Packing plants lift layers of flat parts off one conveyor and set them down, turned, on a stack or a second machine. People do this by hand today, in spray and dust, and the work wears out backs. These plants need a floor-standing six-axis industrial robot arm with a suction tool. It must live in the wet area and be hosed down with its surroundings.

Layers measure at least 450 × 450 mm and can have gaps between parts. A gap must not let the other parts fall, and neither may a loss of air or power. Some customers will bolt the arm straight to their own machine frames and fit their own tools.

The maker has machining, sheet-metal, welding, painting and assembly shops. It buys castings, forgings, mouldings, extrusions, gears, electronics and standard drive parts from regional suppliers.

| Target or limit | Value |
|---|---|
| Output | 500 a year |
| Payload at the flange, tool included | 12 kg |
| Parts in one layer | 8 kg, held with twice their weight |
| Reach, base axis to wrist centre | 1,454 mm |
| Layer heights, 1,000 mm from the base axis | 400 to 1,200 mm above the floor |
| Unevenness of a layer | 8 mm |
| Tool width | 450 mm at most |
| Speed | 200°/s on axes 1 to 3, 400°/s on 4 to 6 |
| Turn at the base | ±150° |
| Repeatability | ±0.1 mm |
| Sealing of the arm | IP67 |
| Area bolted to the floor | 600 × 600 mm at most |
| Mass, complete | 260 kg at most |
| Works cost without cabinet | €12,000 |
| Frame interface | four M16 on a 250 mm square |
| Tool interface | recess 44 H7, 3 deep; eight M4 and one 4 H7 dowel hole on a 56 mm circle |
| Supply | six-drive cabinet on 220 V; air at 6 bar |

## Design

## What a stretched arm asks

The worst static case is the arm level and fully out. The wrist centre is then 1,304 mm from the shoulder axis J2, and the payload's centre about 210 mm further. The payload alone gives 12 × 9.81 × 1.514 = 178 N m. With the links I estimate 482 N m at J2 and 189 N m at the elbow, J3. Each kilogram at the wrist costs J2 another 12.8 N m, so the limbs must be light.

I split the reach into 150 mm from base axis to J2, 610 mm of upper arm, and a forearm that ends 680 mm along and 140 mm above J3: 150 + 610 + 694 = 1,454 mm.

## Shoulder height

J2 lies 465 mm above the arm's foot, and the cups 227 mm beyond the wrist centre. To serve the 1,200 mm layer from the bare floor, the wrist would be 1,284 mm from J2, only 20 mm short of full stretch. A 300 mm pedestal cuts that to 1,077 mm. The 400 mm layer, at 861 mm, stays within reach.

## Where the drives and cables go

All motors sit inside the skin, because each outside cable would need its own seal and guard.

| Choice | Taken | Alternative | Why it loses |
|---|---|---|---|
| J1 motor | in the base, beside the axis | in the turret | The motor is 165 mm long and the turret box 95 mm high; the box would grow by at least 70 mm |
| J2 reducer | solid, 600 N m, 183 mm across | hollow, 490 N m, 222 mm across | 490 barely covers 482, and the shoulder grows by 39 mm |
| Upper arm | on one side of the joints | fork round both joints | A fork needs a second bearing per joint and encloses the motors |
| J6 drive | 40 mm motor in the wrist | motor in the forearm, second belt and bevel pair | Extra gears cost money and add play |

J1 has a hollow reducer. A 24-tooth pinion drives an 84-tooth gear at 81 mm centres, which leaves the middle free for a cable tube of 36 mm bore. At J2 and J3 the harness goes round the solid drive through a covered yoke, and enters or leaves the upper arm on the joint's axis. J4 is hollow, with its motor offset by a belt. At J5 the cables pass through a hollow trunnion opposite the reducer. I estimate a twist of at most 320° per metre, in cable made for 360°.

## Torque at each joint

Rated torque is the lower of the reducer's rating and motor torque × ratio × efficiency. For J2, 2 kW at 3,000 rpm is 6.4 N m, and 6.37 × 121 × 0.75 = 578 N m.

| Joint | Motor | Ratio | Needed at rest | Rated / peak, N m | Speed |
|---|---|---|---|---|---|
| J1 | 1,500 W | 114 | none, axis vertical | 407 / 1,220 | 260°/s |
| J2 | 2,000 W | 121 | 482 | 578 / 1,500 | 230°/s |
| J3 | 1,000 W | 108 | 189 | 245 / 612 | 260°/s |
| J4 | 400 W | 69 | 26 | 51 / 127 | 470°/s |
| J5 | 200 W | 80 | 26 | 29 / 56 | 470°/s |
| J6 | 150 W | 50 | small, load centred | 16 / 44 | 700°/s |

The J5 figure is 9.81 × (9 kg × 0.23 m + 3 kg × 0.16 m) = 25 N m, and about 1 N m for the wrist's own parts. J5 also sets the top motor speed: 470 / 6 × 80 = 6,270 rpm, where 6,500 is allowed.

The reducers' own bearings carry the links, helped at J5 by a ball bearing on the trunnion. Each link has a pilot for centring and a diamond pin for clocking; friction under the screws carries the torque. On J2, 14 M10 screws give 14 × 32 kN × 0.15 × 0.05 m = 3,360 N m, over twice the peak.

## Materials and processes

| Pieces | Material | Process | What it asks of the shape |
|---|---|---|---|
| Base, turret | cast iron | sand cast, milled | draft, 3 mm machining stock |
| Upper arm, elbow, forearm, wrist, forearm covers | aluminium A356 | sand cast, milled | openings that hold the cores |
| Domes, yoke covers, back cover, wrist cap | PC-ABS | injection moulded | 3 mm walls, screw grooves open to the rim |
| Pedestal | mild steel S235 | cut, welded, top milled | flat plates |
| Flat lids | steel DC01 | laser cut | flat faces to close on |
| Pinion and gear | 16MnCr5 | hobbed, hardened, ground | run-out beside the teeth |
| Pulleys, J6 mount and cap, tool plates | aluminium 6061-T6 | turned, milled or laser cut | stock bar and plate |

Iron suits the two lowest castings, which J2 doesn't lift. In iron the upper arm's casting, estimated at 10 kg, would add 1.7 × 10 × 9.81 × 0.3 = 50 N m at J2 and use up about half of its reserve.

The cost aim decides against limbs milled from solid: 500 a year pays for patterns, and little metal is cut away. It also makes me repeat pieces. One pattern gives both forearm covers, and both yokes share plate, ring, gasket and cover.

## Keeping water out

Turning joints have lip seals. Covers close on 2 mm closed-cell foam in a 1.4 mm rebate, so it is squeezed by 30% however hard the screws are turned. In the plastic covers steel sleeves take the screws' preload, since plastic would creep and let the foam relax.

## Stops

J1 to J3 end on polyurethane rings over steel sleeves set in the castings. On J2 the peak torque gives 1,500 / 0.114 = 13 kN. They are sized for this, not for a crash at full speed; the controller brakes first. A controller can fail and swing the arm at someone, so rings, sleeves and the castings round them must catch it at full speed and load, unbraked. This need is missed: at J1 the payload alone, at 1,454 mm and 260°/s, brings ½ × 12 × 6.6² = 261 J, and the ring, 6 mm thick, takes at most 1,220 / 0.159 × 0.006 = 46 J at the force it is sized for. The energy at each joint, and the stroke and strength that it asks of ring, sleeve and casting, have to be worked out; all three may grow thicker and heavier, and take up to 170 − 150 = 20° of J1's turn each way. Every motor has a spring-applied brake.

## The suction ring

A 406 mm ring carries 42 bought grippers with 20 mm cups. By the area of its lip a cup holds 0.07 × 314 = 22 N at −0.7 bar, 924 N in all. Cups of 9 mm would hold 4.4 N each, 185 N in all, and once gaps uncovered seven of them the rest would miss twice the layer's weight, 157 N. The grippers are screwed in from behind; their cups don't pass the M12 holes, and are pushed on from the front. Each gripper has 10 mm of spring stroke and a valve that shuts when its cup is uncovered. The ejector has a non-return valve, so vacuum lasts for a while if supply fails. Six 64 mm posts leave room for ejector and hoses behind the ring.

Every part of a layer needs cups that hold twice its weight; one is enough for 22 / (2 × 9.81) = 1.1 kg. Small parts can lie between the two circles of cups, inside the inner one, or outside the outer one in the layer's corners, and get none. For them the need is missed: the cups' places have to be worked out from customers' parts, for the layer with most gaps.

The air valve, in the cabinet, is open without power, so the ejector keeps its air. A pressure switch there reports a loss of air, and the controller then sets the layer down. Vacuum may not last that long, so this need is missed too: a vacuum reservoir has to be sized by what the cups leak on those parts and by the time to set down. If both air and power fail, as when a power cut stops the compressor, the layer falls once the vacuum is gone. That misses the need as well: the buyer must say how long the reservoir has to hold, and it must be sized for that. A fence must keep people clear, its gate locked by a spring when power is off; neither is in the model yet. Reservoir and further cups may add 12 − 8 − 3 = 1 kg.

## Build and service

The order is pedestal, base with J1 drive, turret, upper arm, elbow, harness, forearm, wrist, tool. The elbow's drives are fitted on the bench.

- The J1 motor comes down through the pedestal's top window and out at its side.
- The J4 motor and belt pass through the elbow's back opening with the forearm in place; for the belt, the cables are first drawn out of J4.
- With the wrist and the J5 motor off, six plugged ports in the forearm's fork let a straight driver reach the J4 output screws.
- The encoder backup cells are on the connector panel.

## Check against the brief

| Target | Verdict |
|---|---|
| 12 kg payload | met at rest on estimated link masses; J5 is tightest, 26 of 29 N m; in motion not shown, mean torques over a cycle have to be worked out |
| 8 kg layer, held twice over | missed where a part has no cup, or too few; for the whole layer eight covered cups are enough, 176 N against 157 N |
| Gaps, loss of air or power | gaps missed where a part has no cup, otherwise to be tested; loss of air missed, vacuum lasts only for a while; loss of power missed too where it stops the compressor |
| Reach | met, 1,454 mm |
| Layer heights | met at both ends, 1,077 and 861 of 1,304 mm |
| Unevenness | met, 10 mm stroke |
| Tool width | met, 406 of 450 mm |
| Speeds | met, lowest 230 and 470°/s for 200 and 400 |
| Turn at the base | met, ±170°, and at least ±150° with the thicker stops |
| Repeatability, IP67 | to be tested |
| Hosed down in the wet | not shown: IP67 leaves out jets, which need their own test; the tool flange, hub rings, trunnion and J5 reducer case, on which seals run, the reducers of J1 to J3, the stop sleeves and the floor anchors with their washers are bare or blackened steel where water gets at them, will rust and must become stainless or be plated |
| Area on the floor | met, 524 mm square of 600 |
| Mass | met by estimate, 229 of 260 kg |
| Frame and tool interfaces, supply | met: four M16 on 250 mm; 44 H7, 3 deep, eight M4 and one 4 H7 on 56 mm; six drives on 220 V, ejector for 6 bar |
| 500 a year | processes chosen for it; shop hours per arm still to be worked out |
| Cost | not costed; sand castings, shared pieces and the in-line J6 drive serve it, but prices and hours must be summed against €12,000 before release |

Weak spots that stay open:

- The J4 bearing allows 258 N m of tilt, and at rest payload, wrist and forearm already take more than 40% of it, so the controller limits acceleration by the load. That doesn't cover an emergency stop at peak torque: its tilt has to be worked out, and above 258 N m the bearing must grow or the stop soften.
- J5 turns ±140°, but this tool's hoses meet the forearm at 105 to 110°; with it the controller must stop J5 sooner, which the model's range doesn't show yet.
- The plastic covers press the foam on a strip only about 1.6 mm wide between screws; if it leaks under test, their rims must be widened.
- The pilots and screw circles of the J1 to J4 reducers must be agreed with their supplier.

The model that follows doesn't have cups placed for customers' parts, the reservoir, the stronger stops, the rustproof steel parts, this tool's limit on J5 or the fence and its gate lock yet. Before release they must be in it and tested: the cups on customers' layers, the supply with air and power cut under load, the stops of J1 to J3 at full speed and load.

design.py (build123d, millimetres) builds the pieces and their assembly, and ends with product, the parts list, where each made piece names the folder of its shop programs. Its other words: bodies: what moves as one, the first standing still; joins: how the copies of a body hold; joints: a tree, each at 0 in the pose drawn; couples: gears, screws, belts and cables; cables: drawn only; order: each copy with the way it comes from, and how far; show: about six seconds of the product at work; stands: false if it is held, hung or bolted down; mounted: what a wall, door or bench holds; yearly: how many are made in a year; spec: the ratings, loads, sizes and flows of such a product; drives: what moves each axis; tools: tool points with their payload. Part 1 of 5:

FILE: design.py
"""Sealed six-axis industrial arm, 12 kg at 1,454 mm, on a welded pedestal, with a ring of suction grippers."""

import functools
import math
from bisect import bisect
from collections import namedtuple
from itertools import accumulate

from build123d import *


X, Y, Z = Vector(1, 0, 0), Vector(0, 1, 0), Vector(0, 0, 1)

# ---------------------------------------------------------------- axes
PEDESTAL_H = 300
SHOULDER_X, SHOULDER_Z = 150, 465  # J2 from the middle of the foot
ARM_LENGTH, ARM_LEAN = 610, 43  # J2 to J3; it leans back by this angle
FOREARM_RISE, FOREARM_REACH = 140, 680  # J3 to the wrist centre
NOSE_X = 210  # J3 to the seam between elbow housing and forearm
FORK_X = FOREARM_REACH - NOSE_X
FLANGE_Z = 100  # wrist centre to the tool flange

# ---------------------------------------------------------------- shop sizes
STOCK, DRAFT = 3, 1  # machining stock and draft of the castings
PLAY = 0.05  # a spigot is this much smaller than its bore
PRESS = 0.02  # a seat is this much smaller than the bearing or dowel that is pressed in
IRON_PRESS = 0.015  # less round a small pin in grey iron, which cracks sooner
LEAD = 0.8  # lead-in of bores and spigots
EDGE = 0.4  # chamfer on the cut edges that a hand meets
PILOT = 4  # depth of the recess that centres a link on its reducer's output
PIN_PLAY, PIN_LAND = 0.02, 0.2  # a diamond pin's head is this much under its hole, and bears on two lands of this share of its diameter
PIN_SHANK, PIN_END_ROOM = {3: 2.5, 4: 3, 6: 4, 8: 6}, 0.5  # its shank, by the head's diameter: it is trapped between its shoulder and the floor of the head's hole
MARK_D, MARK_DEPTH = 3, 5  # reamed zero holes, one on each side of a joint, for a gauge with two pins
SLIP = 0.015  # play of the bearing ring that floats
SEAL_GRIP = 0.2  # a seal's rubber rim is this much larger than its bore
COVER_WALL, COVER_DRAFT = 3, 1.5
COVER_FILLET = COVER_WALL / 3  # inside a cover, where a screw groove meets the wall
GASKET_T, GASKET_SEAT, GASKET_PLAY, LAND = 2, 1.4, 0.2, 1.2  # closed-cell foam, squeezed 30% in a rebate; the cover bears on the land outside it
PITCH = {3: 0.5, 4: 0.7, 5: 0.8, 6: 1, 8: 1.25, 10: 1.5, 12: 1.75, 16: 2, 20: 2.5}
CLEAR = {3: 3.4, 4: 4.5, 5: 5.5, 6: 6.6, 8: 9, 10: 11, 16: 18, 20: 22}
HEAD = {3: (5.5, 2.5), 4: (7, 3), 5: (8.5, 4), 6: (10, 5), 8: (13, 6), 10: (16, 8), 12: (18, 10), 16: (24, 14), 20: (30, 17)}  # ISO 4762: head, key
LIMITER = {4: (4.3, 6), 5: (5.3, 7)}  # steel sleeves that take the screws' preload in the plastic covers and set the gaskets' squeeze
WASHER = {5: (5.3, 10, 1), 8: (8.4, 16, 1.6), 10: (10.5, 20, 2), 16: (17, 30, 3), 20: (21, 37, 3)}  # ISO 7089

# ---------------------------------------------------------------- bought drives
Motor = namedtuple("Motor", "frame length flange pilot circle screw shaft stub key plug watts kg end_screw", defaults=(None,))
J1_MOTOR = Motor(100, 165, 12, 95, 115, 8, 19, 31, 6, 15, 1500, 6.3, (6, 18))
J2_MOTOR = Motor(100, 200, 12, 95, 115, 8, 19, 36, 6, 15, 2000, 7.4, (6, 18))
J3_MOTOR = Motor(80, 164, 9, 70, 90, 5, 19, 35, 6, 12, 1000, 3.8, (6, 18))
J4_MOTOR = Motor(60, 118, 7, 50, 70, 4, 14, 24, 5, 10, 400, 1.7)
J5_MOTOR = Motor(60, 110, 7, 50, 70, 4, 11, 21, 4, 10, 200, 1.3)
J6_MOTOR = Motor(40, 100, 5, 30, 46, 3, 8, 22, 3, 8, 150, 0.7, (3, 11))
MOTOR_SHOULDER = 5  # flange to the shaft's shoulder
MAGNETS_END, HOUSING_END = 0.55, 0.8  # shares of a motor's length

# A reducer lies along z, with z = 0 on the input side of its flange and the output face at z = face.
# Outside diameter, ratio, torque and mass are those of the series; the pilots and screw circles of J1 to J4 are fitted to the castings
Reducer = namedtuple("Reducer", "d flange spigot back neck neck_top out face circle screw count out_circle out_screw out_angles dowel input_d input_top bore")
J1_GEAR = Reducer(222, 24, 190, 14, 190, 44, 150, 50, 206, 8, 12, 104, 10, range(60, 301, 30), 8, 96, 10, 48)
J2_GEAR = Reducer(183, 12, 152, 32, 154, 31, 140, 37, 169, 8, 16, 100, 10, range(24, 360, 24), 8, 26, 15, 26)
J3_GEAR = Reducer(133, 20, 110, 24, 106, 32, 94, 38, 123, 5, 16, 76, 8, range(26, 335, 28), 6, 20, 12, 20)
J4_GEAR = Reducer(110, 12, 86, 14, 90, 29.5, 78, 34, 100, 4, 8, 64, 5, range(30, 360, 60), 4, 38, 18, 29)
WRIST_GEAR = Reducer(79, 6, 48, 2.5, 62, 25.5, 40, 30, 71, 4, 8, 27, 5, range(30, 360, 60), 3, 18, 12, 10)
# Output screws are grade 12.9, on hardened washers where they bear on aluminium. By friction of 0.15 alone they hold an emergency stop, five times the rated torque on J1 to J3:
# J1 9 x 38 kN, 2,670 N m; J2 14 x 32 kN, 3,360 N m; J3 12 x 20 kN, 1,370 N m; J5 and J6 6 x 8.5 kN, 103 N m
# Each link is clocked by a diamond pin that is pressed into the link, so that no press force goes through a reducer's bearings
J1_RATIO, J2_RATIO, J3_RATIO, J4_RATIO, J5_RATIO, J6_RATIO = 32.54, 121, 107.66, 50, 80, 50

# ---------------------------------------------------------------- pedestal
PEDESTAL_X, PEDESTAL_L, PEDESTAL_W = -30, 406, 416
FLOOR_PLATE, FLOOR_T, TOP_T, WALL_T = 524, 19.05, 18, 9.53
WALL_H = PEDESTAL_H - FLOOR_T - TOP_T
ANCHOR_PITCH, JACK_X, JACK_Y, EYE_PITCH = 240, 228, 196, 170
FORK_SLOT, FORK_SLOT_Y, FORK_SLOT_Z = (116, 42), 88, 92
TOP_WINDOW, SIDE_WINDOW, FOOT_DOWEL_DEPTH = (256, 168, 22), (260, 190, 20), 13  # the J1 motor is reached through both windows

# ---------------------------------------------------------------- base (z = 0 under the foot)
FOOT_HALF, FOOT_WAIST, FOOT_T, BOLT_HALF, BOLT_SEAT = 142, 131, 22, 125, 19
BASE_R, BASE_WALL, BASE_RING_R, BASE_RING_Z, BASE_H, BASE_FLOOR = 131, 8, 139, 226, 250, 16
BOX_BACK, BOX_HALF, BOX_H, BOX_R = -240, 88, 228, 20
PANEL_X, PANEL_W, PANEL_H, PANEL_Z, PANEL_T, PANEL_RIM, PANEL_GROOVE = -244, 156, 190, 112, 9.53, 15, 6.35
HATCH_X, HATCH_L, HATCH_W, HATCH_RIM, HATCH_T, HATCH_DEPTH = -36, 222, 136, 14, 2.28, 5
GASKET_BAND = 4.5  # of the flat covers, between opening and screws
J1_MOTOR_Z, DECK_TOP, J1_SEAT_Z = 172, 188, 228
MODULE, PINION_TEETH, WHEEL_TEETH, BACKLASH = 1.5, 24, 84, 0.08
J1_MOTOR_X = -MODULE * (PINION_TEETH + WHEEL_TEETH) / 2
PINION_WELL = (44, 45)  # cored through the deck and into the roof of the gear case
J1_BEARING, J1_SEAL, TUBE_BORE = (55, 72, 9), (42, 55, 6), 36
J1_STOP_R, J1_STOP_W = 159, 20
# A stop is a polyurethane ring, bonded to a steel sleeve that stands in a bore of the casting, about a degree past the joint's range. It holds the drive's peak torque
# (13 kN on J2: 210 MPa in the sleeve, 140 MPa in the bore). The controller brakes before it; it can't yet catch an unbraked arm at full speed. After a crash, ring and sleeve are renewed.
BUFFER_D, BUFFER_L, BUFFER_SCREW = 32, 18, 8
SLEEVE_D, SLEEVE_DEPTH, SLEEVE_COLLAR, BUFFER_SEAT = 20, 24, (27, 2), 9
# Heavy-duty connectors, of two sizes so that they can't be swapped: place on the panel, length of the shell, pitch of the screws, length of the cut-out
Plug = namedtuple("Plug", "at length pitch cut")
PLUG_Y, PLUG_PITCH, PLUG_CUT = 35, 32, 35
POWER, SIGNAL = Plug((-PLUG_Y, -23), 93, 103, 86), Plug((PLUG_Y, -26), 72, 83, 65)  # 16B, 10B
CELL, CELL_AT, CLAMP_T, CLAMP_W, CLAMP_EAR = (14.5, 50), (31, 48), 0.76, 24, 14
CELL_PAD, CELL_WELL, CELL_SINK = (28, 22, 3), (33, 51, 3.5, 5), 3  # the cells lie in a well of the panel, on a foam pad that they squeeze by a third
BOARD, BOARD_AT, BOARD_HOLES, BOARD_LIFT = (54, 46, 1.6), (-32, 52), (46, 38), 6

# ---------------------------------------------------------------- turret (same zero as the base)
SKIRT_R, SKIRT_Z, SKIRT_TOP, TURRET_DECK = 143, 253, 284, 294
J1_FACE_Z = J1_SEAT_Z + J1_GEAR.face
# The neck's far side keeps clear of the J2 buffer's path
# z, back, front, near side, far side, fullness, parting
NECK = [(262, -139, 139, -139, 139, 2, 0), (286, -140, 141, -140, 139, 2, 0), (308, -136, 149, -127, 119, 2.3, 0), (332, -120, 158, -101, 79, 3, 0),
        (362, -85, 174, -65, 68, 3.8, 0), (395, -10, 198, -52, 66, 4, 0), (430, 80, 212, -46, 60, 4, 0)]
SCOOP = ((-5, 291), (48, 314), (76, 375))  # the hollow on each side of the turret's box
HOOD_BACK, HOOD_FRONT, HOOD_HALF, HOOD_TOP, HOOD_WALL = -130, 62, 70, 389, 9
LID_X, LID_L, LID_W, LID_HOLE, LID_T = -38, 174, 136, (148, 120, 20), 3.04
BARREL_R, BARREL_NEAR, BARREL_FAR = 92, -56, 85
J2_MOTOR_Y = 22
SECTOR_R, SECTOR_Y, SECTOR_ANGLES, SECTOR_HOLES = 124, 69, (45.5, 136.5), (56, 71, 116, 131)
SECTOR_CIRCLE, J2_ZERO_ANGLE, J2_ZERO_D = 218, 86, 8  # a pin through this hole of the sector enters the upper arm when that stands upright
J2_BUFFER_R, J2_BUFFER_ANGLE, J2_BUFFER_Y = 114, -11, 90

# ---------------------------------------------------------------- upper arm (x from J2 to J3, y forward, z along the joints)
ARM_PARTING, ARM_WALL = 124, 11
# along, back, front, near side, far side, fullness, parting
SHANK = [(0, -72, 80, 106, 184, 3.6), (80, -42, 94, 91, 185, 4.2), (140, -23, 97, 83, 182, 4.5), (225, -12, 99, 77, 175, 4.5), (310, -6, 92, 71, 164, 4.5),
         (395, -10, 77, 66, 154, 4.5), (475, -22, 64, 61, 146, 4.3), (545, -39, 61, 61, 142, 3.8), (610, -58, 60, 66, 141, 3.6)]
SHANK = [(*row, ARM_PARTING) for row in SHANK]
FLANK_Z, FLANK_SLOPE = 104, 4  # the flat near flank: its height at J2 and its fall toward J3
OVAL, OVAL_AT, OVAL_T, OVAL_RIM = (140, 66), (283, 43), 1.9, 14
HUB2_R, HUB2_NEAR, HUB2_FAR = 90, 107, 195
HUB3_R, HUB3_NEAR, HUB3_FAR = 75, 60, 145
WEB_T, HUB_MOUTH, HUB_SEAL, HUB_RELIEF = 16, 124, (120, 140, 8), 40
ARM_CLIP_Y, ARM_CLIP_DEPTH = -10, 69  # the harness clip behind the hand hole
J3_BUFFER_R, J3_BUFFER_ANGLE = 106, -27

# ---------------------------------------------------------------- cable yokes over J2 and J3
YOKE_R, YOKE_END_R, YOKE_L, YOKE_T, YOKE_H, YOKE_GAP = 80, 37, 168, 6.35, 34, 3
J2_YOKE_ANGLE, J3_YOKE_ANGLE = 225, 41
DUCT_D, DUCT_BORE, DUCT_CIRCLE, YOKE_EYE = 60, 34, 47, 50
HUB_RING_BORE, HUB_RING_CIRCLE = 100, 110  # the ring on a yoke plate that the hub's seal runs on
CLIP_AT, CLIP_REACH, CLIP_H = 120, 21, 14  # a harness clip, and its place on a yoke plate

# ---------------------------------------------------------------- elbow housing (zero on J3)
DRUM_R, DRUM_RISE, DRUM_END_R, DRUM_NEAR, DRUM_FAR = 82, 5, 76, -112, 38
J3_MOTOR_Y = -30
DRUM_MOUTH, DRUM_BORE = 132, 140  # the dome's flange is little thicker than the wall that feeds it in the mould
ELBOW_WALL, ELBOW_FLANK, NOSE_R = 7, -75, 73
# x, bottom, top, near side, far side, fullness (far, near), parting
ELBOW = [(-72, 14, 112, -72, 36, (4, 5), 0), (-45, 8, 150, -78, 37.5, (4.5, 5.5), 0), (-5, 6, 192, -80, 37.5, (4.5, 6), 0), (45, 12, 208, -80, 37.5, (4.5, 6), 0),
         (92, 28, 207, -80, 42, (3.6, 5.2), 0), (138, 41.5, 207, -80, 57, (2.8, 4.2), 0), (174, 58, 208, -77, 67, (2.3, 3), 0), (198, 70, 210, -70, 70, (2, 2), 0)]
BACK_AT, BACK_SLOPE, BACK, BACK_RIM, BACK_H = (-9, -19, 144), 48, (150, 104, 30), 12, 26
J4_SEAT_X, J4_BORE, J4_SEAL, J4_TRACK = 182, 124, (110, 130, 8), (109.44, 110, 10)  # the lip runs on a thin steel sleeve
J4_TEETH, J4_MOTOR_TEETH, J4_CENTRES, J4_MOTOR_ANGLE = 36, 26, 54.4, 241  # belt 265-5M
J4_SPACER, J4_LOCK_ANGLES, J4_LOCK_SCREW, J4_SLIDE, MOTOR_PLATE_T = 25, (169, 191), 6, 2.5, 4.76  # both stand-offs of the motor plate lie in line with the back opening
SPACER_FLATS, SPACER_THREAD = 10, 10
J3_STOP_ANGLES, J3_STOP_R, J3_STOP_W = (12.5, 65.5), 104, 18

# ---------------------------------------------------------------- domes: root radius, barrel height, two circles (offset, radius) of the egg, height, screws
Dome = namedtuple("Dome", "r barrel egg height circle angles groove seat")
J2_DOME = Dome(BARREL_R, 96, ((3, 71), (-61, 40)), 176, 164, range(0, 360, 60), 13, 18)
J3_DOME = Dome(DRUM_R - 1, 54, ((4, 58), (-17, 58)), 100, 144, (15, 72, 108, 165, 213, 270, 327), 11, 14)
DOME_BLEND = 16

# ---------------------------------------------------------------- forearm (zero on J4 at the seam) and wrist (zero at the wrist centre, z along J6)
FOREARM_HALF, FOREARM_SIDE, FOREARM_WALL, COLLAR_L = 55, 54, 7, 10
FORK_GAP, FORK_DEPTH, FOREARM_FLANGE = 45.5, 112, 11.5
SIDE_H, SIDE_WALL, SIDE_RIM, SIDE_BEVEL, SIDE_LAND = 26, 3.5, 13, 12, 2
SIDE_SCREW_X, SIDE_SCREW_Z, SIDE_SEAT = (46, 149, 251, 353, 431), 47.5, 10
SIDE_RELIEF_D, SIDE_RELIEF_DEPTH = 50, 23  # the cover is milled clear of both J5 pulleys, to a depth from its joint face; the cut needn't clean up
J5_TEETH, J5_CENTRES = 24, 170  # belt 460-5M
BELT_PITCH, BELT_W, BELT_T, PULLEY_W, PULLEY_RIM, GROOVE_D, GROOVE_DEPTH = 5, 9, 1.7, 12.5, 1.5, 3.175, 2.2
J5_BEARING, TRUNNION_D, TRUNNION_CIRCLE = (40, 52, 7), 54, 65
J5_SEAL, TRUNNION_SEAL = (62, 72, 7), (45, 55, 4)  # one in each cheek of the wrist
WRIST_HALF_X, WRIST_SIDE, WRIST_TOP, WRIST_BOTTOM, WRIST_BORE = 54, 44, 54, -58, 60
WRIST_SCREWS, CAP_R = (40, 26), 34
J6_MOTOR_Z, J6_SEAT_Z = 44, 61
J6_CAP_D, J6_CAP_FLOOR, J6_CAP_TOP, J6_SEAL = 86, 85, 97, (64, 80, 7)
FLANGE_RECESS, FLANGE_DEPTH, FLANGE_CIRCLE = 44, 3, 56  # tool flange: a clear 44 H7 recess, eight M4 on 56, a 4 H7 dowel hole

# ---------------------------------------------------------------- tool (zero on the flange)
ADAPTER_D, ADAPTER_H, DISC_D, DISC_T, DISC_PILOT = 68, 9, 258, 4.76, 42
POST_D, POST_H, POST_CIRCLE, POSTS = 12.7, 64, 228, 6
RING_D, RING_RIM, RING_T, RING_HUB, SPOKE_W = 406, 24, 6.35, (156, 244), 22
RING_Z = ADAPTER_H + DISC_T + POST_H
OUTER_GRIPPERS, OUTER_CIRCLE, INNER_GRIPPERS, INNER_CIRCLE = 30, 382, 12, 184
GRIPPERS = OUTER_GRIPPERS + INNER_GRIPPERS
STEM, TEE_DROP, HOSE_D = 26, 46, 5  # all cups lie in one plane
CUP_D, CUP_HEAD = 20, 10.8  # a cup's lip, and the gripper's head that it grips; only the head passes the ring's thread

# ---------------------------------------------------------------- where the links stand
J2 = Vector(SHOULDER_X, 0, SHOULDER_Z)
ALONG = Vector(-math.sin(math.radians(ARM_LEAN)), 0, math.cos(math.radians(ARM_LEAN)))
J4 = Vector(0, 0, FOREARM_RISE)
FORK = Vector(FORK_X, 0, 0)
AT_FLOOR = Pos(PEDESTAL_X, 0, 0)
AT_BASE = Pos(0, 0, PEDESTAL_H)
AT_ARM = AT_BASE * Plane(J2, x_dir=ALONG, z_dir=Y).location
AT_ELBOW = AT_BASE * Pos(J2 + ALONG * ARM_LENGTH)
AT_FOREARM = AT_ELBOW * Pos(J4 + X * NOSE_X)
AT_WRIST = AT_FOREARM * Pos(FORK)
AT_TOOL = AT_WRIST * Pos(0, 0, FLANGE_Z)


# ================================================================ smooth bodies
def section(x, y0, y1, z0, z1, n, mid, slope):
    """The outline across X at x: y0 to y1 wide at height mid, z0 to z1 high. n: 2 an ellipse, 6 nearly square; (above, below). Both halves lean in from mid by slope."""
    y, half, edges = (y0 + y1) / 2, (y1 - y0) / 2, []
    for high, power in zip((z1 - mid, z0 - mid), n):
        lean = min(slope * abs(high), 0.6 * half)
        turns = [k * math.pi / 400 for k in range(401)]
        rise = [abs(math.sin(t)) ** (2 / power) if 0 < k < 400 else 0 for k, t in enumerate(turns)]
        fine = [Vector(x, y + (half - lean * r) * math.copysign(abs(math.cos(t)) ** (2 / power), math.cos(t)), mid + high * r) for t, r in zip(turns, rise)]
        run = [0, *accumulate((b - a).length for a, b in zip(fine, fine[1:]))]
        spots = [(bisect(run, s := run[-1] * k / 12) - 1, s) for k in range(1, 12)]
        points = [fine[0], *(fine[i] + (fine[i + 1] - fine[i]) * ((s - run[i]) / (run[i + 1] - run[i])) for i, s in spots), fine[-1]]
        ways = [Vector(0, -lean, way * high).normalized() * (run[-1] / 12) for way in (1, -1)]
        edges.append(Edge.make_spline(points, ways, parameters=list(range(13)), scale=False))
    return Wire(edges)


def even(rows, count=14):
    """Rows at even steps, on curves that pass through the given ones and never overshoot them."""
    flat = [(*r[:5], *(r[5] if isinstance(r[5], tuple) else (r[5], r[5])), r[6]) for r in rows]
    steps = [math.hypot(b[0] - a[0], max(abs(v - u) for u, v in zip(a[1:5], b[1:5]))) for a, b in zip(flat, flat[1:])]
    rates = [[(v - u) / h for u, v in zip(a, b)] for a, b, h in zip(flat, flat[1:], steps)]
    slopes = [rates[0], *([2 * p * q / (p + q) if p * q > 0 else 0 for p, q in zip(a, b)] for a, b in zip(rates, rates[1:])), rates[-1]]
    out = []
    for i in range(count):
        s, k = i * sum(steps) / (count - 1), 0
        while k < len(steps) - 1 and s > steps[k]:
            s, k = s - steps[k], k + 1
        t, h = s / steps[k], steps[k]
        r = [(1 + 2 * t) * (1 - t) ** 2 * a + t * (1 - t) ** 2 * h * p + t * t * (3 - 2 * t) * b + t * t * (t - 1) * h * q for a, b, p, q in zip(flat[k], flat[k + 1], slopes[k], slopes[k + 1])]
        out.append((*r[:5], (r[5], r[6]), r[7]))
    return out


def body(rows, wall=0, at=Plane.XY):
    """A smooth solid along X through rows (x, y0, y1, z0, z1, n, mid), with draft from mid. With wall: the room inside it."""
    def slope(rows, k, i):
        a, b = rows[max(k - 1, 0)], rows[min(k + 1, len(rows) - 1)]
        return (b[i] - a[i]) / (b[0] - a[0])

    rows = even([(r[0], *(r[i] + wall * math.hypot(1, slope(rows, k, i)) * (1 if i % 2 else -1) for i in range(1, 5)), *r[5:]) for k, r in enumerate(rows)])
    steep = [min(math.hypot(1, max(abs(slope(rows, k, 1)), abs(slope(rows, k, 2)))), 4) for k in range(len(rows))]
    return Solid.make_loft([at * section(*r, math.tan(math.radians(1.5 * DRAFT)) * s) for r, s in zip(rows, steep)])


# ================================================================ features
# A round face or bore: its floor lies at "at" and looks along "way"; "inner" is left alone; "back": it is cut from behind, through a hole.
Seat = namedtuple("Seat", "at way d height inner lead back", defaults=(0, 0, False))
# A flat face or pocket with round corners, "length" along the plane's x.
Pocket = namedtuple("Pocket", "plane length width r height")
# An edge that is broken by EDGE: the outline of a face, drawn on its plane; "inside": it is the rim of an opening.
Rim = namedtuple("Rim", "plane outline inside", defaults=(False,))
# Holes whose mouths lie at spots and look along way. kind: drill, ream or tap; "drilled": depth of a tap's core hole; "sink": a counterbore (d, height) above the mouth.
Holes = namedtuple("Holes", "spots way d depth kind drilled pitch sink", defaults=("drill", 0, 0, None))


def facing(at, way):
    """The plane at a point that looks along way."""
    way = Vector(way).normalized()
    across = Y if abs(way.X) > 0.5 else X
    return Plane(at, x_dir=across - way * across.dot(way), z_dir=way)


def polar(r, angle, axis=Z):
    """A point at radius r about an axis; the angle counts from x (from y, about x) and rises toward z (toward y, about z)."""
    u, v = (X, Y) if abs(axis.Z) else (X, Z) if abs(axis.Y) else (Y, Z)
    return u * (r * math.cos(math.radians(angle))) + v * (r * math.sin(math.radians(angle)))


def circle(at, axis, d, angles):
    """Points on a bolt circle: at the given angles, or a count of them half a step off the axes."""
    angles = [(k + 0.5) * 360 / angles for k in range(angles)] if isinstance(angles, int) else angles
    return [Vector(at) + polar(d / 2, a, axis) for a in angles]


def corners(a, b, at=(0, 0)):
    return [(at[0] + i * a, at[1] + j * b) for i, j in ((1, 1), (-1, 1), (-1, -1), (1, -1))]


def on(plane, spots, z=0):
    return [plane.from_local_coords((*spot, z)) for spot in spots]


def tapped(spots, way, m, depth, through=False, pitch=None):
    pitch = pitch or PITCH[m]
    return Holes(spots, way, m, depth + (2 * pitch if through else 0), "tap", depth + (4 if through else 3) * pitch, pitch)


def blind(spots, way, m, depth):
    """Tapped holes with the shortest run-out, where a sealed wall is thin."""
    return Holes(spots, way, m, depth, "tap", round(depth + 1.6 * PITCH[m], 1), PITCH[m])


def clearance(spots, way, m, depth, sink=None):
    return Holes(spots, way, CLEAR[m], depth, sink=sink)


def reamed(spots, way, d, depth):
    return Holes(spots, way, d, depth, "ream", depth + 2)


def round_rim(at, way, d):
    return Rim(facing(at, way), Face(Wire.make_circle(d / 2)))


def beside_rim(rim, off, z=0):
    """A line that keeps "off" from a rim, on the side away from the metal, at height z over its face."""
    return rim.plane * rim.outline.outer_wire().offset_2d(-off if rim.inside else off, Kind.INTERSECTION).moved(Pos(0, 0, z))


def rod(at, way, d, length, end_d=None):
    """A cylinder, or a cone, from a point along way."""
    plane = facing(at, way)
    return Solid.make_cone(d / 2, end_d / 2, length, plane) if end_d else Solid.make_cylinder(d / 2, length, plane)


def block(low, high):
    return Solid.make_box(*(Vector(high) - Vector(low)), Plane(low))


def turned(profile, at=(0, 0, 0), way=Z):
    """A solid of revolution from a closed profile of (diameter, height)."""
    plane = facing(at, way)
    outline = Wire.make_polygon([plane.from_local_coords((d / 2, 0, z)) for d, z in profile])
    return Solid.revolve(Face(outline), 360, Axis(plane.origin, plane.z_dir))


def slab(plane, length, width, r, height, taper=0):
    """A rounded rectangle, raised from a plane."""
    with BuildPart() as part:
        with BuildSketch(plane):
            SlotOverall(length, width) if 2 * r >= width else RectangleRounded(length, width, r)
        extrude(amount=height, taper=taper)
    return part.part


def boss(at, way, d, below, above):
    """A round boss that is widest at the parting, which passes through "at"."""
    lean = 2 * math.tan(math.radians(DRAFT))
    return turned([(0, -below), (d - lean * below, -below), (d, 0), (d - lean * above, above), (0, above)], at, way)


def rib(plane, length, width, r, below, above, edge=0):
    """A rounded rectangle that stands on both sides of the parting, with draft."""
    with BuildPart() as part:
        with BuildSketch(plane) as outline:
            RectangleRounded(length, width, r)
        extrude(outline.sketch, above, taper=DRAFT)
        extrude(outline.sketch, -below, taper=DRAFT)
        if edge:
            faces = part.faces().filter_by(plane).sort_by(Axis(plane.origin, plane.z_dir))
            fillet(faces[0].edges() + faces[-1].edges(), edge)
    return part.part


def roof(plane, size=500):
    """All that lies above a face that runs across the parting (y = 0 of the piece), given as a shallow ridge for draft."""
    side = Y * (size / 2) - plane.z_dir * (size / 2 * math.tan(math.radians(1.05 * DRAFT)))
    ridge, along = plane.origin - Y * plane.origin.Y, plane.z_dir.cross(Y)
    points = [ridge, ridge + side, ridge + side + plane.z_dir * size, ridge + side - Y * size + plane.z_dir * size, ridge + side - Y * size]
    return Solid.extrude(Face(Wire.make_polygon([p - along * size for p in points])), along * 2 * size)


def core_d(holes):
    """The drill that goes before a tap or reamer."""
    return round(holes.d - (holes.pitch - 0.001 if holes.kind == "tap" else 0.2), 1)


def cutters(feature):
    """The solids that one feature takes away."""
    if isinstance(feature, Pocket):
        return [slab(*feature)]
    if isinstance(feature, Rim):
        cone = Solid.make_loft([beside_rim(feature, EDGE, -2 * EDGE), beside_rim(feature, -2 * EDGE, EDGE)], ruled=True)
        return [cone if feature.inside else Solid.extrude(Face(beside_rim(feature, 2 * EDGE, -2 * EDGE)), feature.plane.z_dir * 3 * EDGE) - cone]
    if isinstance(feature, Seat):
        d, h, lead = feature.d, feature.height, feature.lead
        mouth = [(d, lead - LEAD), (d + 2 * LEAD, lead), (d + 2 * LEAD, h)] if lead else [(d, h)]
        return [turned([(feature.inner, 0), (d, 0), *dict.fromkeys(mouth), (feature.inner, h)], feature.at, feature.way)]
    d, depth = feature.d, feature.depth
    core = core_d(feature)
    foot = [(0, -feature.drilled), (core, -feature.drilled), (core, -depth)] if feature.drilled else [(0, -depth)]
    top = [(d, 0), (feature.sink[0], 0), feature.sink, (0, feature.sink[1])] if feature.sink else [(d, 1), (0, 1)]
    return [turned([*foot, (d, -depth), *top], spot, feature.way) for spot in feature.spots]


def cut(*solids):
    add(list(solids), mode=Mode.SUBTRACT)


def machine(features):
    """Cuts seats, pockets, rims and holes into the part that is being built."""
    for feature in features:
        cut(*cutters(feature))


def egg(one, two):
    """The outline round two circles, each (x, radius)."""
    (x1, r1), (x2, r2) = sorted((one, two))
    turn = math.degrees(math.acos((r1 - r2) / (x2 - x1)))
    a, b, c, d = X * x1 + polar(r1, turn), X * x1 + polar(r1, -turn), X * x2 + polar(r2, -turn), X * x2 + polar(r2, turn)
    return Face(Wire([Edge.make_three_point_arc(a, X * (x1 - r1), b), Edge.make_line(b, c), Edge.make_three_point_arc(c, X * (x2 + r2), d), Edge.make_line(d, a)]))


def rounded(length, width, r):
    with BuildSketch() as outline:
        RectangleRounded(length, width, r)
    return outline.sketch.face()


def crown(outline, height, edge, below=0):
    """An outline raised with draft, its top edge rounded."""
    with BuildPart() as part:
        extrude(outline.moved(Pos(0, 0, -below)), height + below, dir=Z, taper=COVER_DRAFT)
        fillet(part.faces().sort_by(Axis.Z)[-1].edges(), edge)
    return part.part


# ================================================================ base
def motor_seat(motor, at, way, wall):
    """Face, pilot and tapped holes for a motor whose body lies along way."""
    return [Pocket(facing(at, way), motor.frame + 4, motor.frame + 4, 10, STOCK + 1), Seat(at - way * 3.5, way, motor.pilot, 3.5, 30, 3.5),
            tapped(circle(at, way, motor.circle, 4), way, motor.screw, wall, through=True)]


def output_seat(gear, at, way, web, press=PRESS):
    """Screw holes and dowel hole of a link that sits on a reducer's output; way looks at the reducer."""
    return [clearance(circle(at, way, gear.out_circle, gear.out_angles), way, gear.out_screw, web + STOCK + 1),
            reamed(circle(at, way, gear.out_circle, [0]), way, PIN_SHANK[gear.dowel] - press, gear.dowel + 1)]


def grease_port(at, way, wall):
    """A port whose plug lies a little under the cast skin."""
    return tapped([Vector(at) + way * 3], way, 8, wall + 3, through=True, pitch=1)


def stop_seat(at, way):
    """The bore that carries a stop's steel sleeve, and the thread under it."""
    depth = SLEEVE_DEPTH + 0.5
    floor = Vector(at) - way * depth
    return [Seat(floor, way, SLEEVE_D, depth, 0, depth), tapped([floor], way, BUFFER_SCREW, 13.5)]


def zero_hole(at, way):
    return Holes([Vector(at)], way, MARK_D, MARK_DEPTH, "ream")


def gasket_seat(plane, length, width, r):
    """The rebate for a flat cover's gasket, round an opening."""
    return Pocket(plane.offset(-GASKET_SEAT), length + 2 * GASKET_BAND, width + 2 * GASKET_BAND, r + GASKET_BAND, GASKET_SEAT)


PANEL = Plane((PANEL_X, 0, PANEL_Z), x_dir=-Y, z_dir=-X)
PANEL_HOLE = (PANEL_W - 2 * PANEL_RIM, PANEL_H - 2 * PANEL_RIM, 8)
PANEL_SCREWS = [(side * (PANEL_W / 2 - 6.5), k * (PANEL_H / 2 - 12)) for side in (1, -1) for k in (-1, 0, 1)]
HATCH, HATCH_HOLE = facing((HATCH_X, 0, HATCH_DEPTH), -Z), (HATCH_L, HATCH_W, 12)
HATCH_SCREWS = [(x, side * (HATCH_W / 2 + HATCH_RIM - 5)) for x in (-90, 0, 90) for side in (1, -1)] + [(side * (HATCH_L / 2 + HATCH_RIM - 5), 0) for side in (1, -1)]
FOOT_BOLTS = [Vector(x, y, BOLT_SEAT) for x, y in corners(BOLT_HALF, BOLT_HALF)]
FOOT_DOWELS = [Vector(BOLT_HALF, side * 92, 0) for side in (1, -1)]
J1_MOTOR_AT = Vector(J1_MOTOR_X, 0, J1_MOTOR_Z)
J1_BEARING_Z = DECK_TOP - J1_BEARING[2]
DECK_HOLES = [Vector(0, side * 60, J1_MOTOR_Z - STOCK) for side in (1, -1)]  # they hold the casting on the mill, and are then plugged for good
J1_FILLER = Vector(BASE_R - 1, 0, DECK_TOP + 5)  # grease goes in at the floor of the gear case, up through the reducer, and out at the turret
J1_SEAL_Z = J1_BEARING_Z - 1 - J1_SEAL[2]
J1_ZERO_X, J1_ZERO_D = -160, 6  # a pin through the turret's tab enters the base's lug at zero
BASE_EARTH = Vector(BASE_R, 0, 37)
LIFT_BOSSES = [(x, 36) for x in (-80, 80)]
PANEL_FACE = Pocket(PANEL, PANEL_W + 10, PANEL_H + 10, 1, STOCK + 1)
BASE_HOLDS = [tapped(DECK_HOLES, -Z, 8, DECK_TOP - J1_MOTOR_Z + STOCK, through=True, pitch=1)]
BASE_DOWELS = Holes(FOOT_DOWELS, -Z, 10, FOOT_T + 3, "ream", FOOT_T + 4)
BASE_PORTS = [BASE_DOWELS, clearance(FOOT_BOLTS, Z, 16, BOLT_SEAT + 4), grease_port(J1_FILLER, X, 14), blind(on(PANEL, PANEL_SCREWS), -X, 5, 8),
              Holes([Vector(J1_ZERO_X, 0, BOX_H + 20)], Z, J1_ZERO_D, 10, "ream"), tapped([BASE_EARTH], X, 6, BASE_WALL, through=True),
              *(tapped([Vector(x, side * FOOT_WAIST, z) for x, z in LIFT_BOSSES], Y * side, 12, 14) for side in (1, -1))]
BASE_UNDER = [Pocket(facing((-50, 0, 0), -Z), 400, 2 * FOOT_HALF + 20, 10, STOCK + 2),
              Pocket(HATCH, HATCH_L + 2 * HATCH_RIM + 2, HATCH_W + 2 * HATCH_RIM + 2, 20, HATCH_DEPTH), gasket_seat(HATCH, *HATCH_HOLE),
              *motor_seat(J1_MOTOR, J1_MOTOR_AT, -Z, DECK_TOP - J1_MOTOR_Z), blind(on(HATCH, HATCH_SCREWS), -Z, 4, 7)]
BASE_OVER = [Seat(Z * BASE_H, Z, 2 * BASE_RING_R + 4, STOCK + 2, 214), Seat(Z * J1_SEAT_Z, Z, J1_GEAR.d + 2, BASE_H - J1_SEAT_Z, 176),
             Seat(Z * 204, Z, J1_GEAR.spigot, J1_SEAT_Z - 204, 150, J1_SEAT_Z - 204), Seat(Z * J1_BEARING_Z, Z, J1_BEARING[1] + SLIP, J1_BEARING[2], 0, J1_BEARING[2]),
             Seat(Z * (J1_BEARING_Z - 1), Z, 66, 1), Seat(Z * J1_SEAL_Z, Z, J1_SEAL[1], J1_SEAL[2], 0, J1_SEAL[2]), *(Seat(spot, Z, 33, 5) for spot in FOOT_BOLTS),
             tapped(circle(Z * J1_SEAT_Z, Z, J1_GEAR.circle, J1_GEAR.count), Z, J1_GEAR.screw, 13)]


@functools.cache
def base_outer():
    """The base as cast, parted on y = 0."""
    with BuildPart() as part:
        add(turned([(0, -6), (2 * BASE_R + 14, -6), (2 * BASE_R + 14, FOOT_T - 3), (2 * BASE_R, FOOT_T + 7), (2 * BASE_R, BASE_RING_Z - 9), (2 * BASE_RING_R, BASE_RING_Z),
                    (2 * BASE_RING_R, BASE_H + 6), (0, BASE_H + 6)]))
        with BuildPart() as foot:
            with BuildSketch(Plane.XY.offset(-6)):
                quarter = [(FOOT_HALF - 1, 0), (FOOT_HALF - 3, FOOT_HALF), (75, FOOT_HALF), (55, FOOT_WAIST - 6)]
                half = quarter + [(-x, y) for x, y in reversed(quarter)]
                outline = Polygon(*half, *[(x, -y) for x, y in reversed(half[1:-1])], align=None)
                fillet([v for v in outline.vertices() if abs(v.Y) > 1], 14)
            extrude(amount=FOOT_T + 10)
            cut(roof(Plane.XY.offset(FOOT_T + 1)))
        add(rib(facing(((BOX_BACK - 70) / 2, 0, (BOX_H - 12) / 2), Y), -70 - BOX_BACK, BOX_H + 12, BOX_R, BOX_HALF, BOX_HALF, 7))
        add(rib(facing((PANEL_X + 9 - STOCK, 0, PANEL_Z), Y), 18, PANEL_H + 3, 3, PANEL_W / 2, PANEL_W / 2))
        add(rib(facing((-J1_STOP_R + 4, 0, BOX_H + 7), Y), 36, 26, 5, J1_STOP_W / 2, J1_STOP_W / 2))
        add([boss((x, 0, z), Y, 42, FOOT_WAIST, FOOT_WAIST) for x, z in LIFT_BOSSES])
        cut(roof(facing((0, 0, -STOCK - 1.5), -Z)), roof(Plane.XY.offset(BASE_H + STOCK + 1.5)))
    return part.part


@functools.cache
def base_room():
    """The base's core: motor room, connector box and gear case, with three prints."""
    inner, under = 2 * (BASE_R - BASE_WALL), J1_MOTOR_Z - STOCK
    with BuildPart() as part:
        add(turned([(0, BASE_FLOOR), (inner - 12, BASE_FLOOR), (inner, BASE_FLOOR + 6), (inner, under - 5), (inner - 10, under), (48, under), (48, DECK_TOP), (226, DECK_TOP), (236, DECK_TOP + 5),
                    (236, 200), (226, 205), (J1_GEAR.spigot - 2 * STOCK, 205), (J1_GEAR.spigot - 2 * STOCK, J1_SEAT_Z + STOCK), (J1_GEAR.d - 4, J1_SEAT_Z + STOCK), (J1_GEAR.d - 4, BASE_H + 40), (0, BASE_H + 42)]))
        add(slab(facing((-151, -BOX_HALF + BASE_WALL, (under + BASE_FLOOR) / 2), Y), 162, under - BASE_FLOOR, 8, 2 * (BOX_HALF - BASE_WALL)))
        add(slab(facing((-186, -BOX_HALF + BASE_WALL, 160), Y), 92, 2 * (BOX_H - BASE_WALL - 160), 8, 2 * (BOX_HALF - BASE_WALL)))
        add(slab(PANEL.offset(-20), *PANEL_HOLE, 50))
        add(slab(facing((HATCH_X, 0, 30), -Z), *HATCH_HOLE, 60))
        add(rod(J1_MOTOR_AT - Z * 9, Z, *PINION_WELL))
    return part.part


def make_base():
    with BuildPart() as part:
        add(base_outer())
        cut(base_room())
        machine(BASE_HOLDS + BASE_UNDER + BASE_OVER + [PANEL_FACE] + BASE_PORTS)
    return part.part


# ================================================================ turret
def duct_seat(at):
    """The face that carries a yoke plate."""
    return [Seat(at, Y, DUCT_D + 4, STOCK + 1)]


def duct_screws(centre, angle, y):
    return circle(centre + polar(YOKE_L, angle, Y) + Y * y, Y, DUCT_CIRCLE, [angle + 45 + 90 * k for k in range(4)])


UPRIGHT = Plane((0, 0, 0), x_dir=Z, z_dir=Y)  # rows run up z
J2_DUCT, J2_YOKE_Y = J2 + polar(YOKE_L, J2_YOKE_ANGLE, Y), HUB2_FAR + YOKE_GAP
LID = Plane((LID_X, 0, HOOD_TOP))
LID_SCREWS = corners(LID_L / 2 - 11, LID_W / 2 - 8)
J2_PORTS = [(J2 + polar(BARREL_R - 1, angle, Y) + Y * 52, polar(1, angle, Y)) for angle in (0, 160)]
HOOD_PLUG = Vector(-84, -HOOD_HALF - 6, 334)  # a spare port, closed by a screw
BRACKET_SCREW = Vector(-58, -94, SCOOP[0][1] - 3)  # closes a hole for a customer's bracket
TAB_Z, TAB_T = 267, 22
J1_GREASE_R, J1_OUTLET_WAY, J1_OUTLET_Z = 67, polar(1, 45), 287  # a gallery leads from the reducer's output face to the outside
J1_OUTLET = J1_OUTLET_WAY * (SKIRT_R - 4) + Z * J1_OUTLET_Z
TURRET_PORTS = [*(grease_port(at, way, 12) for at, way in J2_PORTS), tapped(on(LID, LID_SCREWS), Z, 5, 9), tapped([HOOD_PLUG], -Y, 10, 16, through=True),
                grease_port(J1_OUTLET, J1_OUTLET_WAY, 8), Holes([J1_OUTLET + J1_OUTLET_WAY * 3], J1_OUTLET_WAY, 6, SKIRT_R - J1_GREASE_R - 1),
                tapped([BRACKET_SCREW], Z, 8, 9, through=True), reamed([Vector(J1_ZERO_X, 0, TAB_Z + TAB_T / 2)], Z, J1_ZERO_D, TAB_T + 1)]
TURRET_OVER = [Pocket(LID.shift_origin(LID.origin - X * 8), LID_L + 19, 2 * HOOD_HALF + 24, 10, STOCK + 1), gasket_seat(LID, *LID_HOLE), Seat(BRACKET_SCREW, Z, 20, 4)]
J1_JACKS = circle(Z * J1_FACE_Z, Z, J1_GEAR.out_circle, (135, 225))  # they press the turret off its pilot
TURRET_UNDER = [Seat(Z * SKIRT_Z, -Z, 2 * J1_STOP_R + 36, STOCK + 1, 256), Seat(Z * (J1_FACE_Z - PILOT), -Z, 180, STOCK + 1, J1_GEAR.out - 10),  # it runs 2 clear of the reducer's case
                Seat(Z * J1_FACE_Z, -Z, J1_GEAR.out, PILOT, 60, PILOT), Seat(Z * (TURRET_DECK + 4), -Z, 78, 20, 30),
                Seat(Z * TURRET_DECK, Z, 122, 4, 70, back=True), *output_seat(J1_GEAR, Z * J1_FACE_Z, -Z, TURRET_DECK - J1_FACE_Z, IRON_PRESS),
                Holes([J1_OUTLET_WAY * J1_GREASE_R + Z * J1_FACE_Z], -Z, 6.8, J1_OUTLET_Z + 4 - J1_FACE_Z), tapped(J1_JACKS, -Z, 8, TURRET_DECK - J1_FACE_Z, through=True)]
TURRET_STOP = stop_seat((J1_STOP_R, 0, SKIRT_Z), -Z)
TURRET_FAR = [Seat(J2 + Y * BARREL_FAR, Y, 2 * SECTOR_R + 4, STOCK + 1, 120), Seat(J2 + Y * 60, Y, J2_GEAR.spigot, BARREL_FAR - 60, 110, BARREL_FAR - 60), *duct_seat(J2_DUCT + Y * J2_YOKE_Y),
              tapped(circle(J2 + Y * BARREL_FAR, Y, J2_GEAR.circle, J2_GEAR.count), Y, J2_GEAR.screw, 15), tapped(duct_screws(J2, J2_YOKE_ANGLE, J2_YOKE_Y), Y, 5, 10),
              tapped(circle(J2 + Y * BARREL_FAR, Y, SECTOR_CIRCLE, SECTOR_HOLES), Y, 10, BARREL_FAR - SECTOR_Y, through=True),
              reamed(circle(J2 + Y * BARREL_FAR, Y, SECTOR_CIRCLE, [J2_ZERO_ANGLE]), Y, J2_ZERO_D, BARREL_FAR - SECTOR_Y + 1)]
TURRET_NEAR = [Seat(J2 + Y * BARREL_NEAR, -Y, 2 * BARREL_R + 6, 9, 130), Seat(J2 + Y * BARREL_NEAR + Z * J2_DOME.egg[1][0], -Y, 2 * J2_DOME.egg[1][1] + 8, 9),
               *motor_seat(J2_MOTOR, J2 + Y * J2_MOTOR_Y, -Y, 16), tapped(circle(J2 + Y * BARREL_NEAR, Y, J2_DOME.circle, J2_DOME.angles), -Y, 5, 9)]


def scoops(inset):
    """The hollows on both sides of the box; with inset."""
    start, middle, end = (Vector(x + inset, 0, z - inset) for x, z in SCOOP)
    back, top = Vector(-200, 0, start.Z), Vector(end.X, 0, 460)
    corner = Vector(back.X, 0, top.Z)
    outline = Wire([Edge.make_line(back, start), Edge.make_three_point_arc(start, middle, end), Edge.make_line(end, top), Edge.make_line(top, corner), Edge.make_line(corner, back)])
    return [Solid.extrude(Face(outline).moved(Pos(Y * side * (HOOD_HALF - 2 - inset))), Vector(3, side * 100, -3)) for side in (1, -1)]


def sector(inner, outer, angles, y0, y1, lean=0):
    """A piece of a ring about J2 that narrows toward y1 by lean."""
    def outline(y, less):
        a, b = angles[0] + less / 2, angles[1] - less / 2
        spot = lambda r, angle: J2 + polar(r, angle, Y) + Y * y
        return Wire([Edge.make_three_point_arc(spot(outer - less, a), spot(outer - less, (a + b) / 2), spot(outer - less, b)), Edge.make_line(spot(outer - less, b), spot(inner, b)),
                     Edge.make_three_point_arc(spot(inner, b), spot(inner, (a + b) / 2), spot(inner, a)), Edge.make_line(spot(inner, a), spot(outer - less, a))])
    return Solid.make_loft([outline(y0, 0), outline(y1, lean)], ruled=True)


@functools.cache
def turret_outer():
    """The turret as cast, parted on y = 0."""
    with BuildPart() as part:
        add(body(NECK, at=UPRIGHT))
        add(turned([(0, SKIRT_Z - 6), (2 * SKIRT_R, SKIRT_Z - 6), (2 * SKIRT_R, SKIRT_TOP - 4), (2 * SKIRT_R - 12, SKIRT_TOP + 4), (0, SKIRT_TOP + 4)]))
        cut(*scoops(0), roof(facing(Z * (SKIRT_Z - STOCK - 0.8), -Z)))
        add(rib(facing(((HOOD_BACK + HOOD_FRONT) / 2, 0, (HOOD_TOP + 12 + 262) / 2), Y), HOOD_FRONT - HOOD_BACK, HOOD_TOP + 12 - 262, 9, HOOD_HALF, HOOD_HALF, 6))
        cut(roof(LID.offset(STOCK)) & roof(facing((HOOD_FRONT + 1, 0, HOOD_TOP), -X)))
        add(boss(J2, Y, 2 * BARREL_R + 2, STOCK - BARREL_NEAR, BARREL_FAR + STOCK))
        add(boss(J2 + Z * J2_DOME.egg[1][0], Y, 2 * J2_DOME.egg[1][1] + 2, STOCK - BARREL_NEAR, 20))
        add(sector(BARREL_R - 6, SECTOR_R, SECTOR_ANGLES, SECTOR_Y, BARREL_FAR + STOCK - 0.5, 0.5))
        add(boss(J2_DUCT, Y, DUCT_D + 6, 10, J2_YOKE_Y + STOCK))
        add(rib(facing((J1_STOP_R - 8, 0, 275), Y), 46, 2 * (275 - SKIRT_Z + STOCK - 1), 7, 36, 36, 5))
        add(rib(facing((-150, 0, TAB_Z), Y), 70, TAB_T, 5, 56, 56, 4))
        add(boss((HOOD_PLUG.X, 0, HOOD_PLUG.Z), Y, 30, -HOOD_PLUG.Y, 10))
    return part.part


@functools.cache
def turret_room():
    """The turret's core: skirt, box, neck, motor room, gear case and duct, with their prints."""
    wall, deck = HOOD_WALL, TURRET_DECK + 2
    with BuildPart() as part:
        add(body(NECK[1:], wall, at=UPRIGHT))
        cut(*scoops(wall), block((-200, -200, 200), (200, 200, deck)), block((-200, -200, 200), (20, 200, 500)), block((0, -200, 404), (260, 200, 500)),
            block((0, -200, HOOD_TOP - 14), (HOOD_FRONT + 12, 200, 500)))
        cut(rod(J2 + Y * 14, Y, 2 * BARREL_R - 1, 100), rod(J2 + Y * (BARREL_NEAR + 15), -Y, 2 * BARREL_R + 40, 100))
        add(slab(Plane((-26, 0, deck)), 2 * (-26 - HOOD_BACK - wall), 2 * (HOOD_HALF - wall) + 1, 20, HOOD_TOP - 15 - deck))
        add(slab(LID.offset(-20), *LID_HOLE, 50))
        add(turned([(0, SKIRT_Z - 32), (2 * SKIRT_R - 20, SKIRT_Z - 30), (2 * SKIRT_R - 20, 274), (2 * SKIRT_R - 30, 279), (176, 279), (168, J1_FACE_Z - 6), (J1_GEAR.out - 2 * STOCK, J1_FACE_Z - 6),
                    (J1_GEAR.out - 2 * STOCK, J1_FACE_Z - STOCK), (72, J1_FACE_Z - STOCK), (72, deck + 5), (0, deck + 5)]))
        add(turned([(0, BARREL_NEAR - 35), (140, BARREL_NEAR - 35), (140, BARREL_NEAR + 15), (162, BARREL_NEAR + 22), (162, J2_MOTOR_Y - 8), (152, J2_MOTOR_Y - STOCK), (50, J2_MOTOR_Y - STOCK),
                    (50, J2_MOTOR_Y + 16), (150, J2_MOTOR_Y + 16), (160, J2_MOTOR_Y + 21), (160, 60), (150, 65), (J2_GEAR.spigot - 2 * STOCK, 65), (J2_GEAR.spigot - 2 * STOCK, BARREL_FAR + 35), (0, BARREL_FAR + 35)], J2, Y))
        add(turned([(0, 30), (DUCT_BORE + 10, 30), (DUCT_BORE + 10, J2_YOKE_Y - 30), (DUCT_BORE, J2_YOKE_Y - 18), (DUCT_BORE, J2_YOKE_Y + 30), (0, J2_YOKE_Y + 30)], J2_DUCT, Y))
    return part.part


def make_turret():
    with BuildPart() as part:
        add(turret_outer())
        cut(turret_room())
        machine(TURRET_UNDER + TURRET_STOP + TURRET_OVER + TURRET_FAR + TURRET_NEAR + TURRET_PORTS)
    return part.part


# ================================================================ upper arm
def hub_rim(at, radius, z):
    """The edge of a hub's face at height z, where the draft has left it."""
    return round_rim(at + Z * z, Z * (z - ARM_PARTING), round(2 * radius + 1 - 2 * abs(z - ARM_PARTING) * math.tan(math.radians(DRAFT)), 1))


def hub_near(gear, at, radius, near, seat):
    """The stepped recess of a hub that sits on a reducer whose flange starts at z = seat."""
    face, over_heads, round_heads = seat + gear.face, seat + gear.flange + gear.screw + 2, gear.circle + HEAD[gear.screw][0] + 5
    recess = [Seat(at + Z * over_heads, -Z, round_heads, 8, gear.neck - 10)] if over_heads > near else []
    return [Seat(at + Z * near, -Z, max(2 * radius + 2, round_heads), 12, gear.neck - 10), *recess,
            Seat(at + Z * (seat + gear.neck_top + 2), -Z, gear.neck + 4, 12, gear.out - 10), Seat(at + Z * face, -Z, gear.out, gear.face - gear.neck_top - 2, HUB_RELIEF - 6, gear.face - gear.neck_top - 2),
            *output_seat(gear, at + Z * face, -Z, WEB_T)]

def hub_far(gear, at, radius, far, seat):
    return [Seat(at + Z * far, Z, 2 * radius + 2, STOCK + 1, HUB_MOUTH - 10), Seat(at + Z * (far - HUB_SEAL[2]), Z, HUB_SEAL[1], HUB_SEAL[2], HUB_MOUTH - 30, HUB_SEAL[2]),
            Seat(at + Z * (seat + gear.face + WEB_T), Z, gear.out_circle + WASHER[gear.out_screw][1] + 2, STOCK + 1, 26), hub_rim(at, radius, far)]


def in_arm(r, angle):
    """A point that lies at an angle above the horizon about a joint, in the arm's own axes."""
    return polar(r, 90 + ARM_LEAN - angle)


ARM_END = X * ARM_LENGTH
J2_BUFFER, J3_BUFFER = in_arm(J2_BUFFER_R, J2_BUFFER_ANGLE) + Z * J2_BUFFER_Y, ARM_END + in_arm(J3_BUFFER_R, J3_BUFFER_ANGLE) + Z * HUB3_NEAR
FLANK_WAY = Vector(-math.sin(math.radians(FLANK_SLOPE)), 0, -math.cos(math.radians(FLANK_SLOPE)))
FLANK = facing((*OVAL_AT, FLANK_Z - OVAL_AT[0] * math.tan(math.radians(FLANK_SLOPE))), FLANK_WAY)
OVAL_FACE, OVAL_HOLE = FLANK.offset(-OVAL_T - 1), (OVAL[0] - 2 * OVAL_RIM, OVAL[1] - 2 * OVAL_RIM, OVAL[1] / 2 - OVAL_RIM)
OVAL_SCREWS = [(side * (OVAL[0] / 2 - 5), 0) for side in (1, -1)] + corners(28, OVAL[1] / 2 - 5)
ARM_EARTH = Vector(0, -23, BARREL_FAR + J2_GEAR.face + WEB_T)
ARM_NEAR = [*hub_near(J2_GEAR, Vector(), HUB2_R, HUB2_NEAR, BARREL_FAR), *hub_near(J3_GEAR, ARM_END, HUB3_R, HUB3_NEAR, DRUM_FAR),
            Seat(J2_BUFFER, -Z, 44, STOCK + 1), Seat(J3_BUFFER, -Z, 42, STOCK + 1), hub_rim(ARM_END, HUB3_R, HUB3_NEAR)]
HUB_PORTS = [at + Z * (seat + gear.face + WEB_T + STOCK) for at, seat, gear in ((Vector(), BARREL_FAR, J2_GEAR), (ARM_END, DRUM_FAR, J3_GEAR))]
ARM_PORTS = [tapped(HUB_PORTS, Z, 8, WEB_T + STOCK, through=True, pitch=1)]
J2_ZERO = polar(SECTOR_CIRCLE / 2, 90 - J2_ZERO_ANGLE)
ARM_STOPS = [*stop_seat(J2_BUFFER, -Z), *stop_seat(J3_BUFFER, -Z), reamed([J2_ZERO + Z * (FLANK_Z - J2_ZERO.X * math.tan(math.radians(FLANK_SLOPE)))], -Z, J2_ZERO_D, 5)]
ARM_CLIP = Plane(FLANK.origin + Y * ARM_CLIP_Y - FLANK_WAY * ARM_CLIP_DEPTH, x_dir=-FLANK.x_dir, z_dir=FLANK_WAY)
ARM_CLIP_SCREW = ARM_CLIP.from_local_coords((0, CLIP_REACH, 0))
ARM_JIG = [zero_hole(ARM_END + Vector(0, 0.5 - HUB3_R, HUB3_NEAR + 10), -Y), blind([ARM_CLIP_SCREW], FLANK_WAY, 4, 8)]
ARM_FAR = [*hub_far(J2_GEAR, Vector(), HUB2_R, HUB2_FAR, BARREL_FAR), *hub_far(J3_GEAR, ARM_END, HUB3_R, HUB3_FAR, DRUM_FAR), tapped([ARM_EARTH], Z, 4, 7.5)]
OVAL_RECESS = (OVAL[0] + 3, OVAL[1] + 3, OVAL[1] / 2 + 1.5)
ARM_OVAL = [Pocket(OVAL_FACE, *OVAL_RECESS, OVAL_T + 2), gasket_seat(OVAL_FACE, *OVAL_HOLE), blind(on(OVAL_FACE, OVAL_SCREWS), FLANK_WAY, 4, 7.3),
            Rim(FLANK, egg(*((side * (OVAL[0] - OVAL[1]) / 2, OVAL_RECESS[2]) for side in (1, -1))), inside=True)]


@functools.cache
def arm_outer():
    """The upper arm as cast, parted square to its joints."""
    parting = Z * ARM_PARTING
    with BuildPart() as part:
        add(body(SHANK))
        cut(slab(FLANK, 900, 400, 10, 60))
        for at, r, near, far, gear, seat in ((Vector(), HUB2_R, HUB2_NEAR, HUB2_FAR, J2_GEAR, BARREL_FAR), (ARM_END, HUB3_R, HUB3_NEAR, HUB3_FAR, J3_GEAR, DRUM_FAR)):
            add(boss(at + parting, Z, 2 * r + 1, ARM_PARTING - near + STOCK, far + STOCK - ARM_PARTING))
            step, floor = seat + gear.neck_top - 1, seat + gear.face - STOCK
            cut(turned([(0, floor + STOCK + 1.5), (HUB_RELIEF - 4, floor + STOCK + 1.5), (HUB_RELIEF + 2, floor), (gear.out - 8, floor), (gear.out - 6, step), (gear.neck - 4, step), (gear.neck, near - 20), (0, near - 20)], at))
        lug = in_arm(1, J2_BUFFER_ANGLE)
        add(boss(lug * J2_BUFFER_R + parting, Z, 40, ARM_PARTING - J2_BUFFER_Y + STOCK, 45))
        add(rib(Plane(lug * (J2_BUFFER_R - 14) + parting, x_dir=lug, z_dir=Z), 34, 37, 3, ARM_PARTING - HUB2_NEAR - 1, 43))
        add(rod(J3_BUFFER - Z * STOCK, Z, 35, 24, 38))
    return part.part


@functools.cache
def arm_room():
    """The upper arm's core, with prints at both hubs and the hand hole."""
    with BuildPart() as part:
        add(body(SHANK, ARM_WALL))
        cut(slab(FLANK.offset(-ARM_WALL), 900, 400, 10, 60), rod(J3_BUFFER, Z, 34, 47, 22), slab(FLANK.offset(-ARM_WALL - 3), *OVAL, OVAL[1], 6),
            rod(ARM_CLIP_SCREW, -FLANK_WAY, 16, 10, 20))
        for (at, r, far, solid), port in zip(((Vector(), HUB2_R, HUB2_FAR, J2_GEAR.d + 18), (ARM_END, HUB3_R, HUB3_FAR, 2 * HUB3_R - 4)), HUB_PORTS):
            web = port.Z
            cut(rod(at + Z * (web + 1), -Z, solid, 90))
            inner = 2 * (r - ARM_WALL)
            add(turned([(0, web), (inner - 10, web), (inner, web + 5), (inner, far - 17), (HUB_MOUTH, far - 11), (HUB_MOUTH, far + 35), (0, far + 35)], at))
        add(slab(FLANK.offset(-25), *OVAL_HOLE, 50))
    return part.part


def make_upper_arm():
    with BuildPart() as part:
        add(arm_outer())
        cut(arm_room())
        machine(ARM_PORTS + ARM_NEAR + ARM_FAR + ARM_OVAL + ARM_STOPS + ARM_JIG)
    return part.part


# ================================================================ elbow housing
LENGTHWISE = Plane((0, 0, 0), x_dir=X, z_dir=Y)  # rows run along x; its y is the piece's -z
ELBOW_ROWS = [(x, -top, -bottom, *rest) for x, bottom, top, *rest in ELBOW]
BACK_WAY = Vector(-math.sin(math.radians(BACK_SLOPE)), 0, math.cos(math.radians(BACK_SLOPE)))
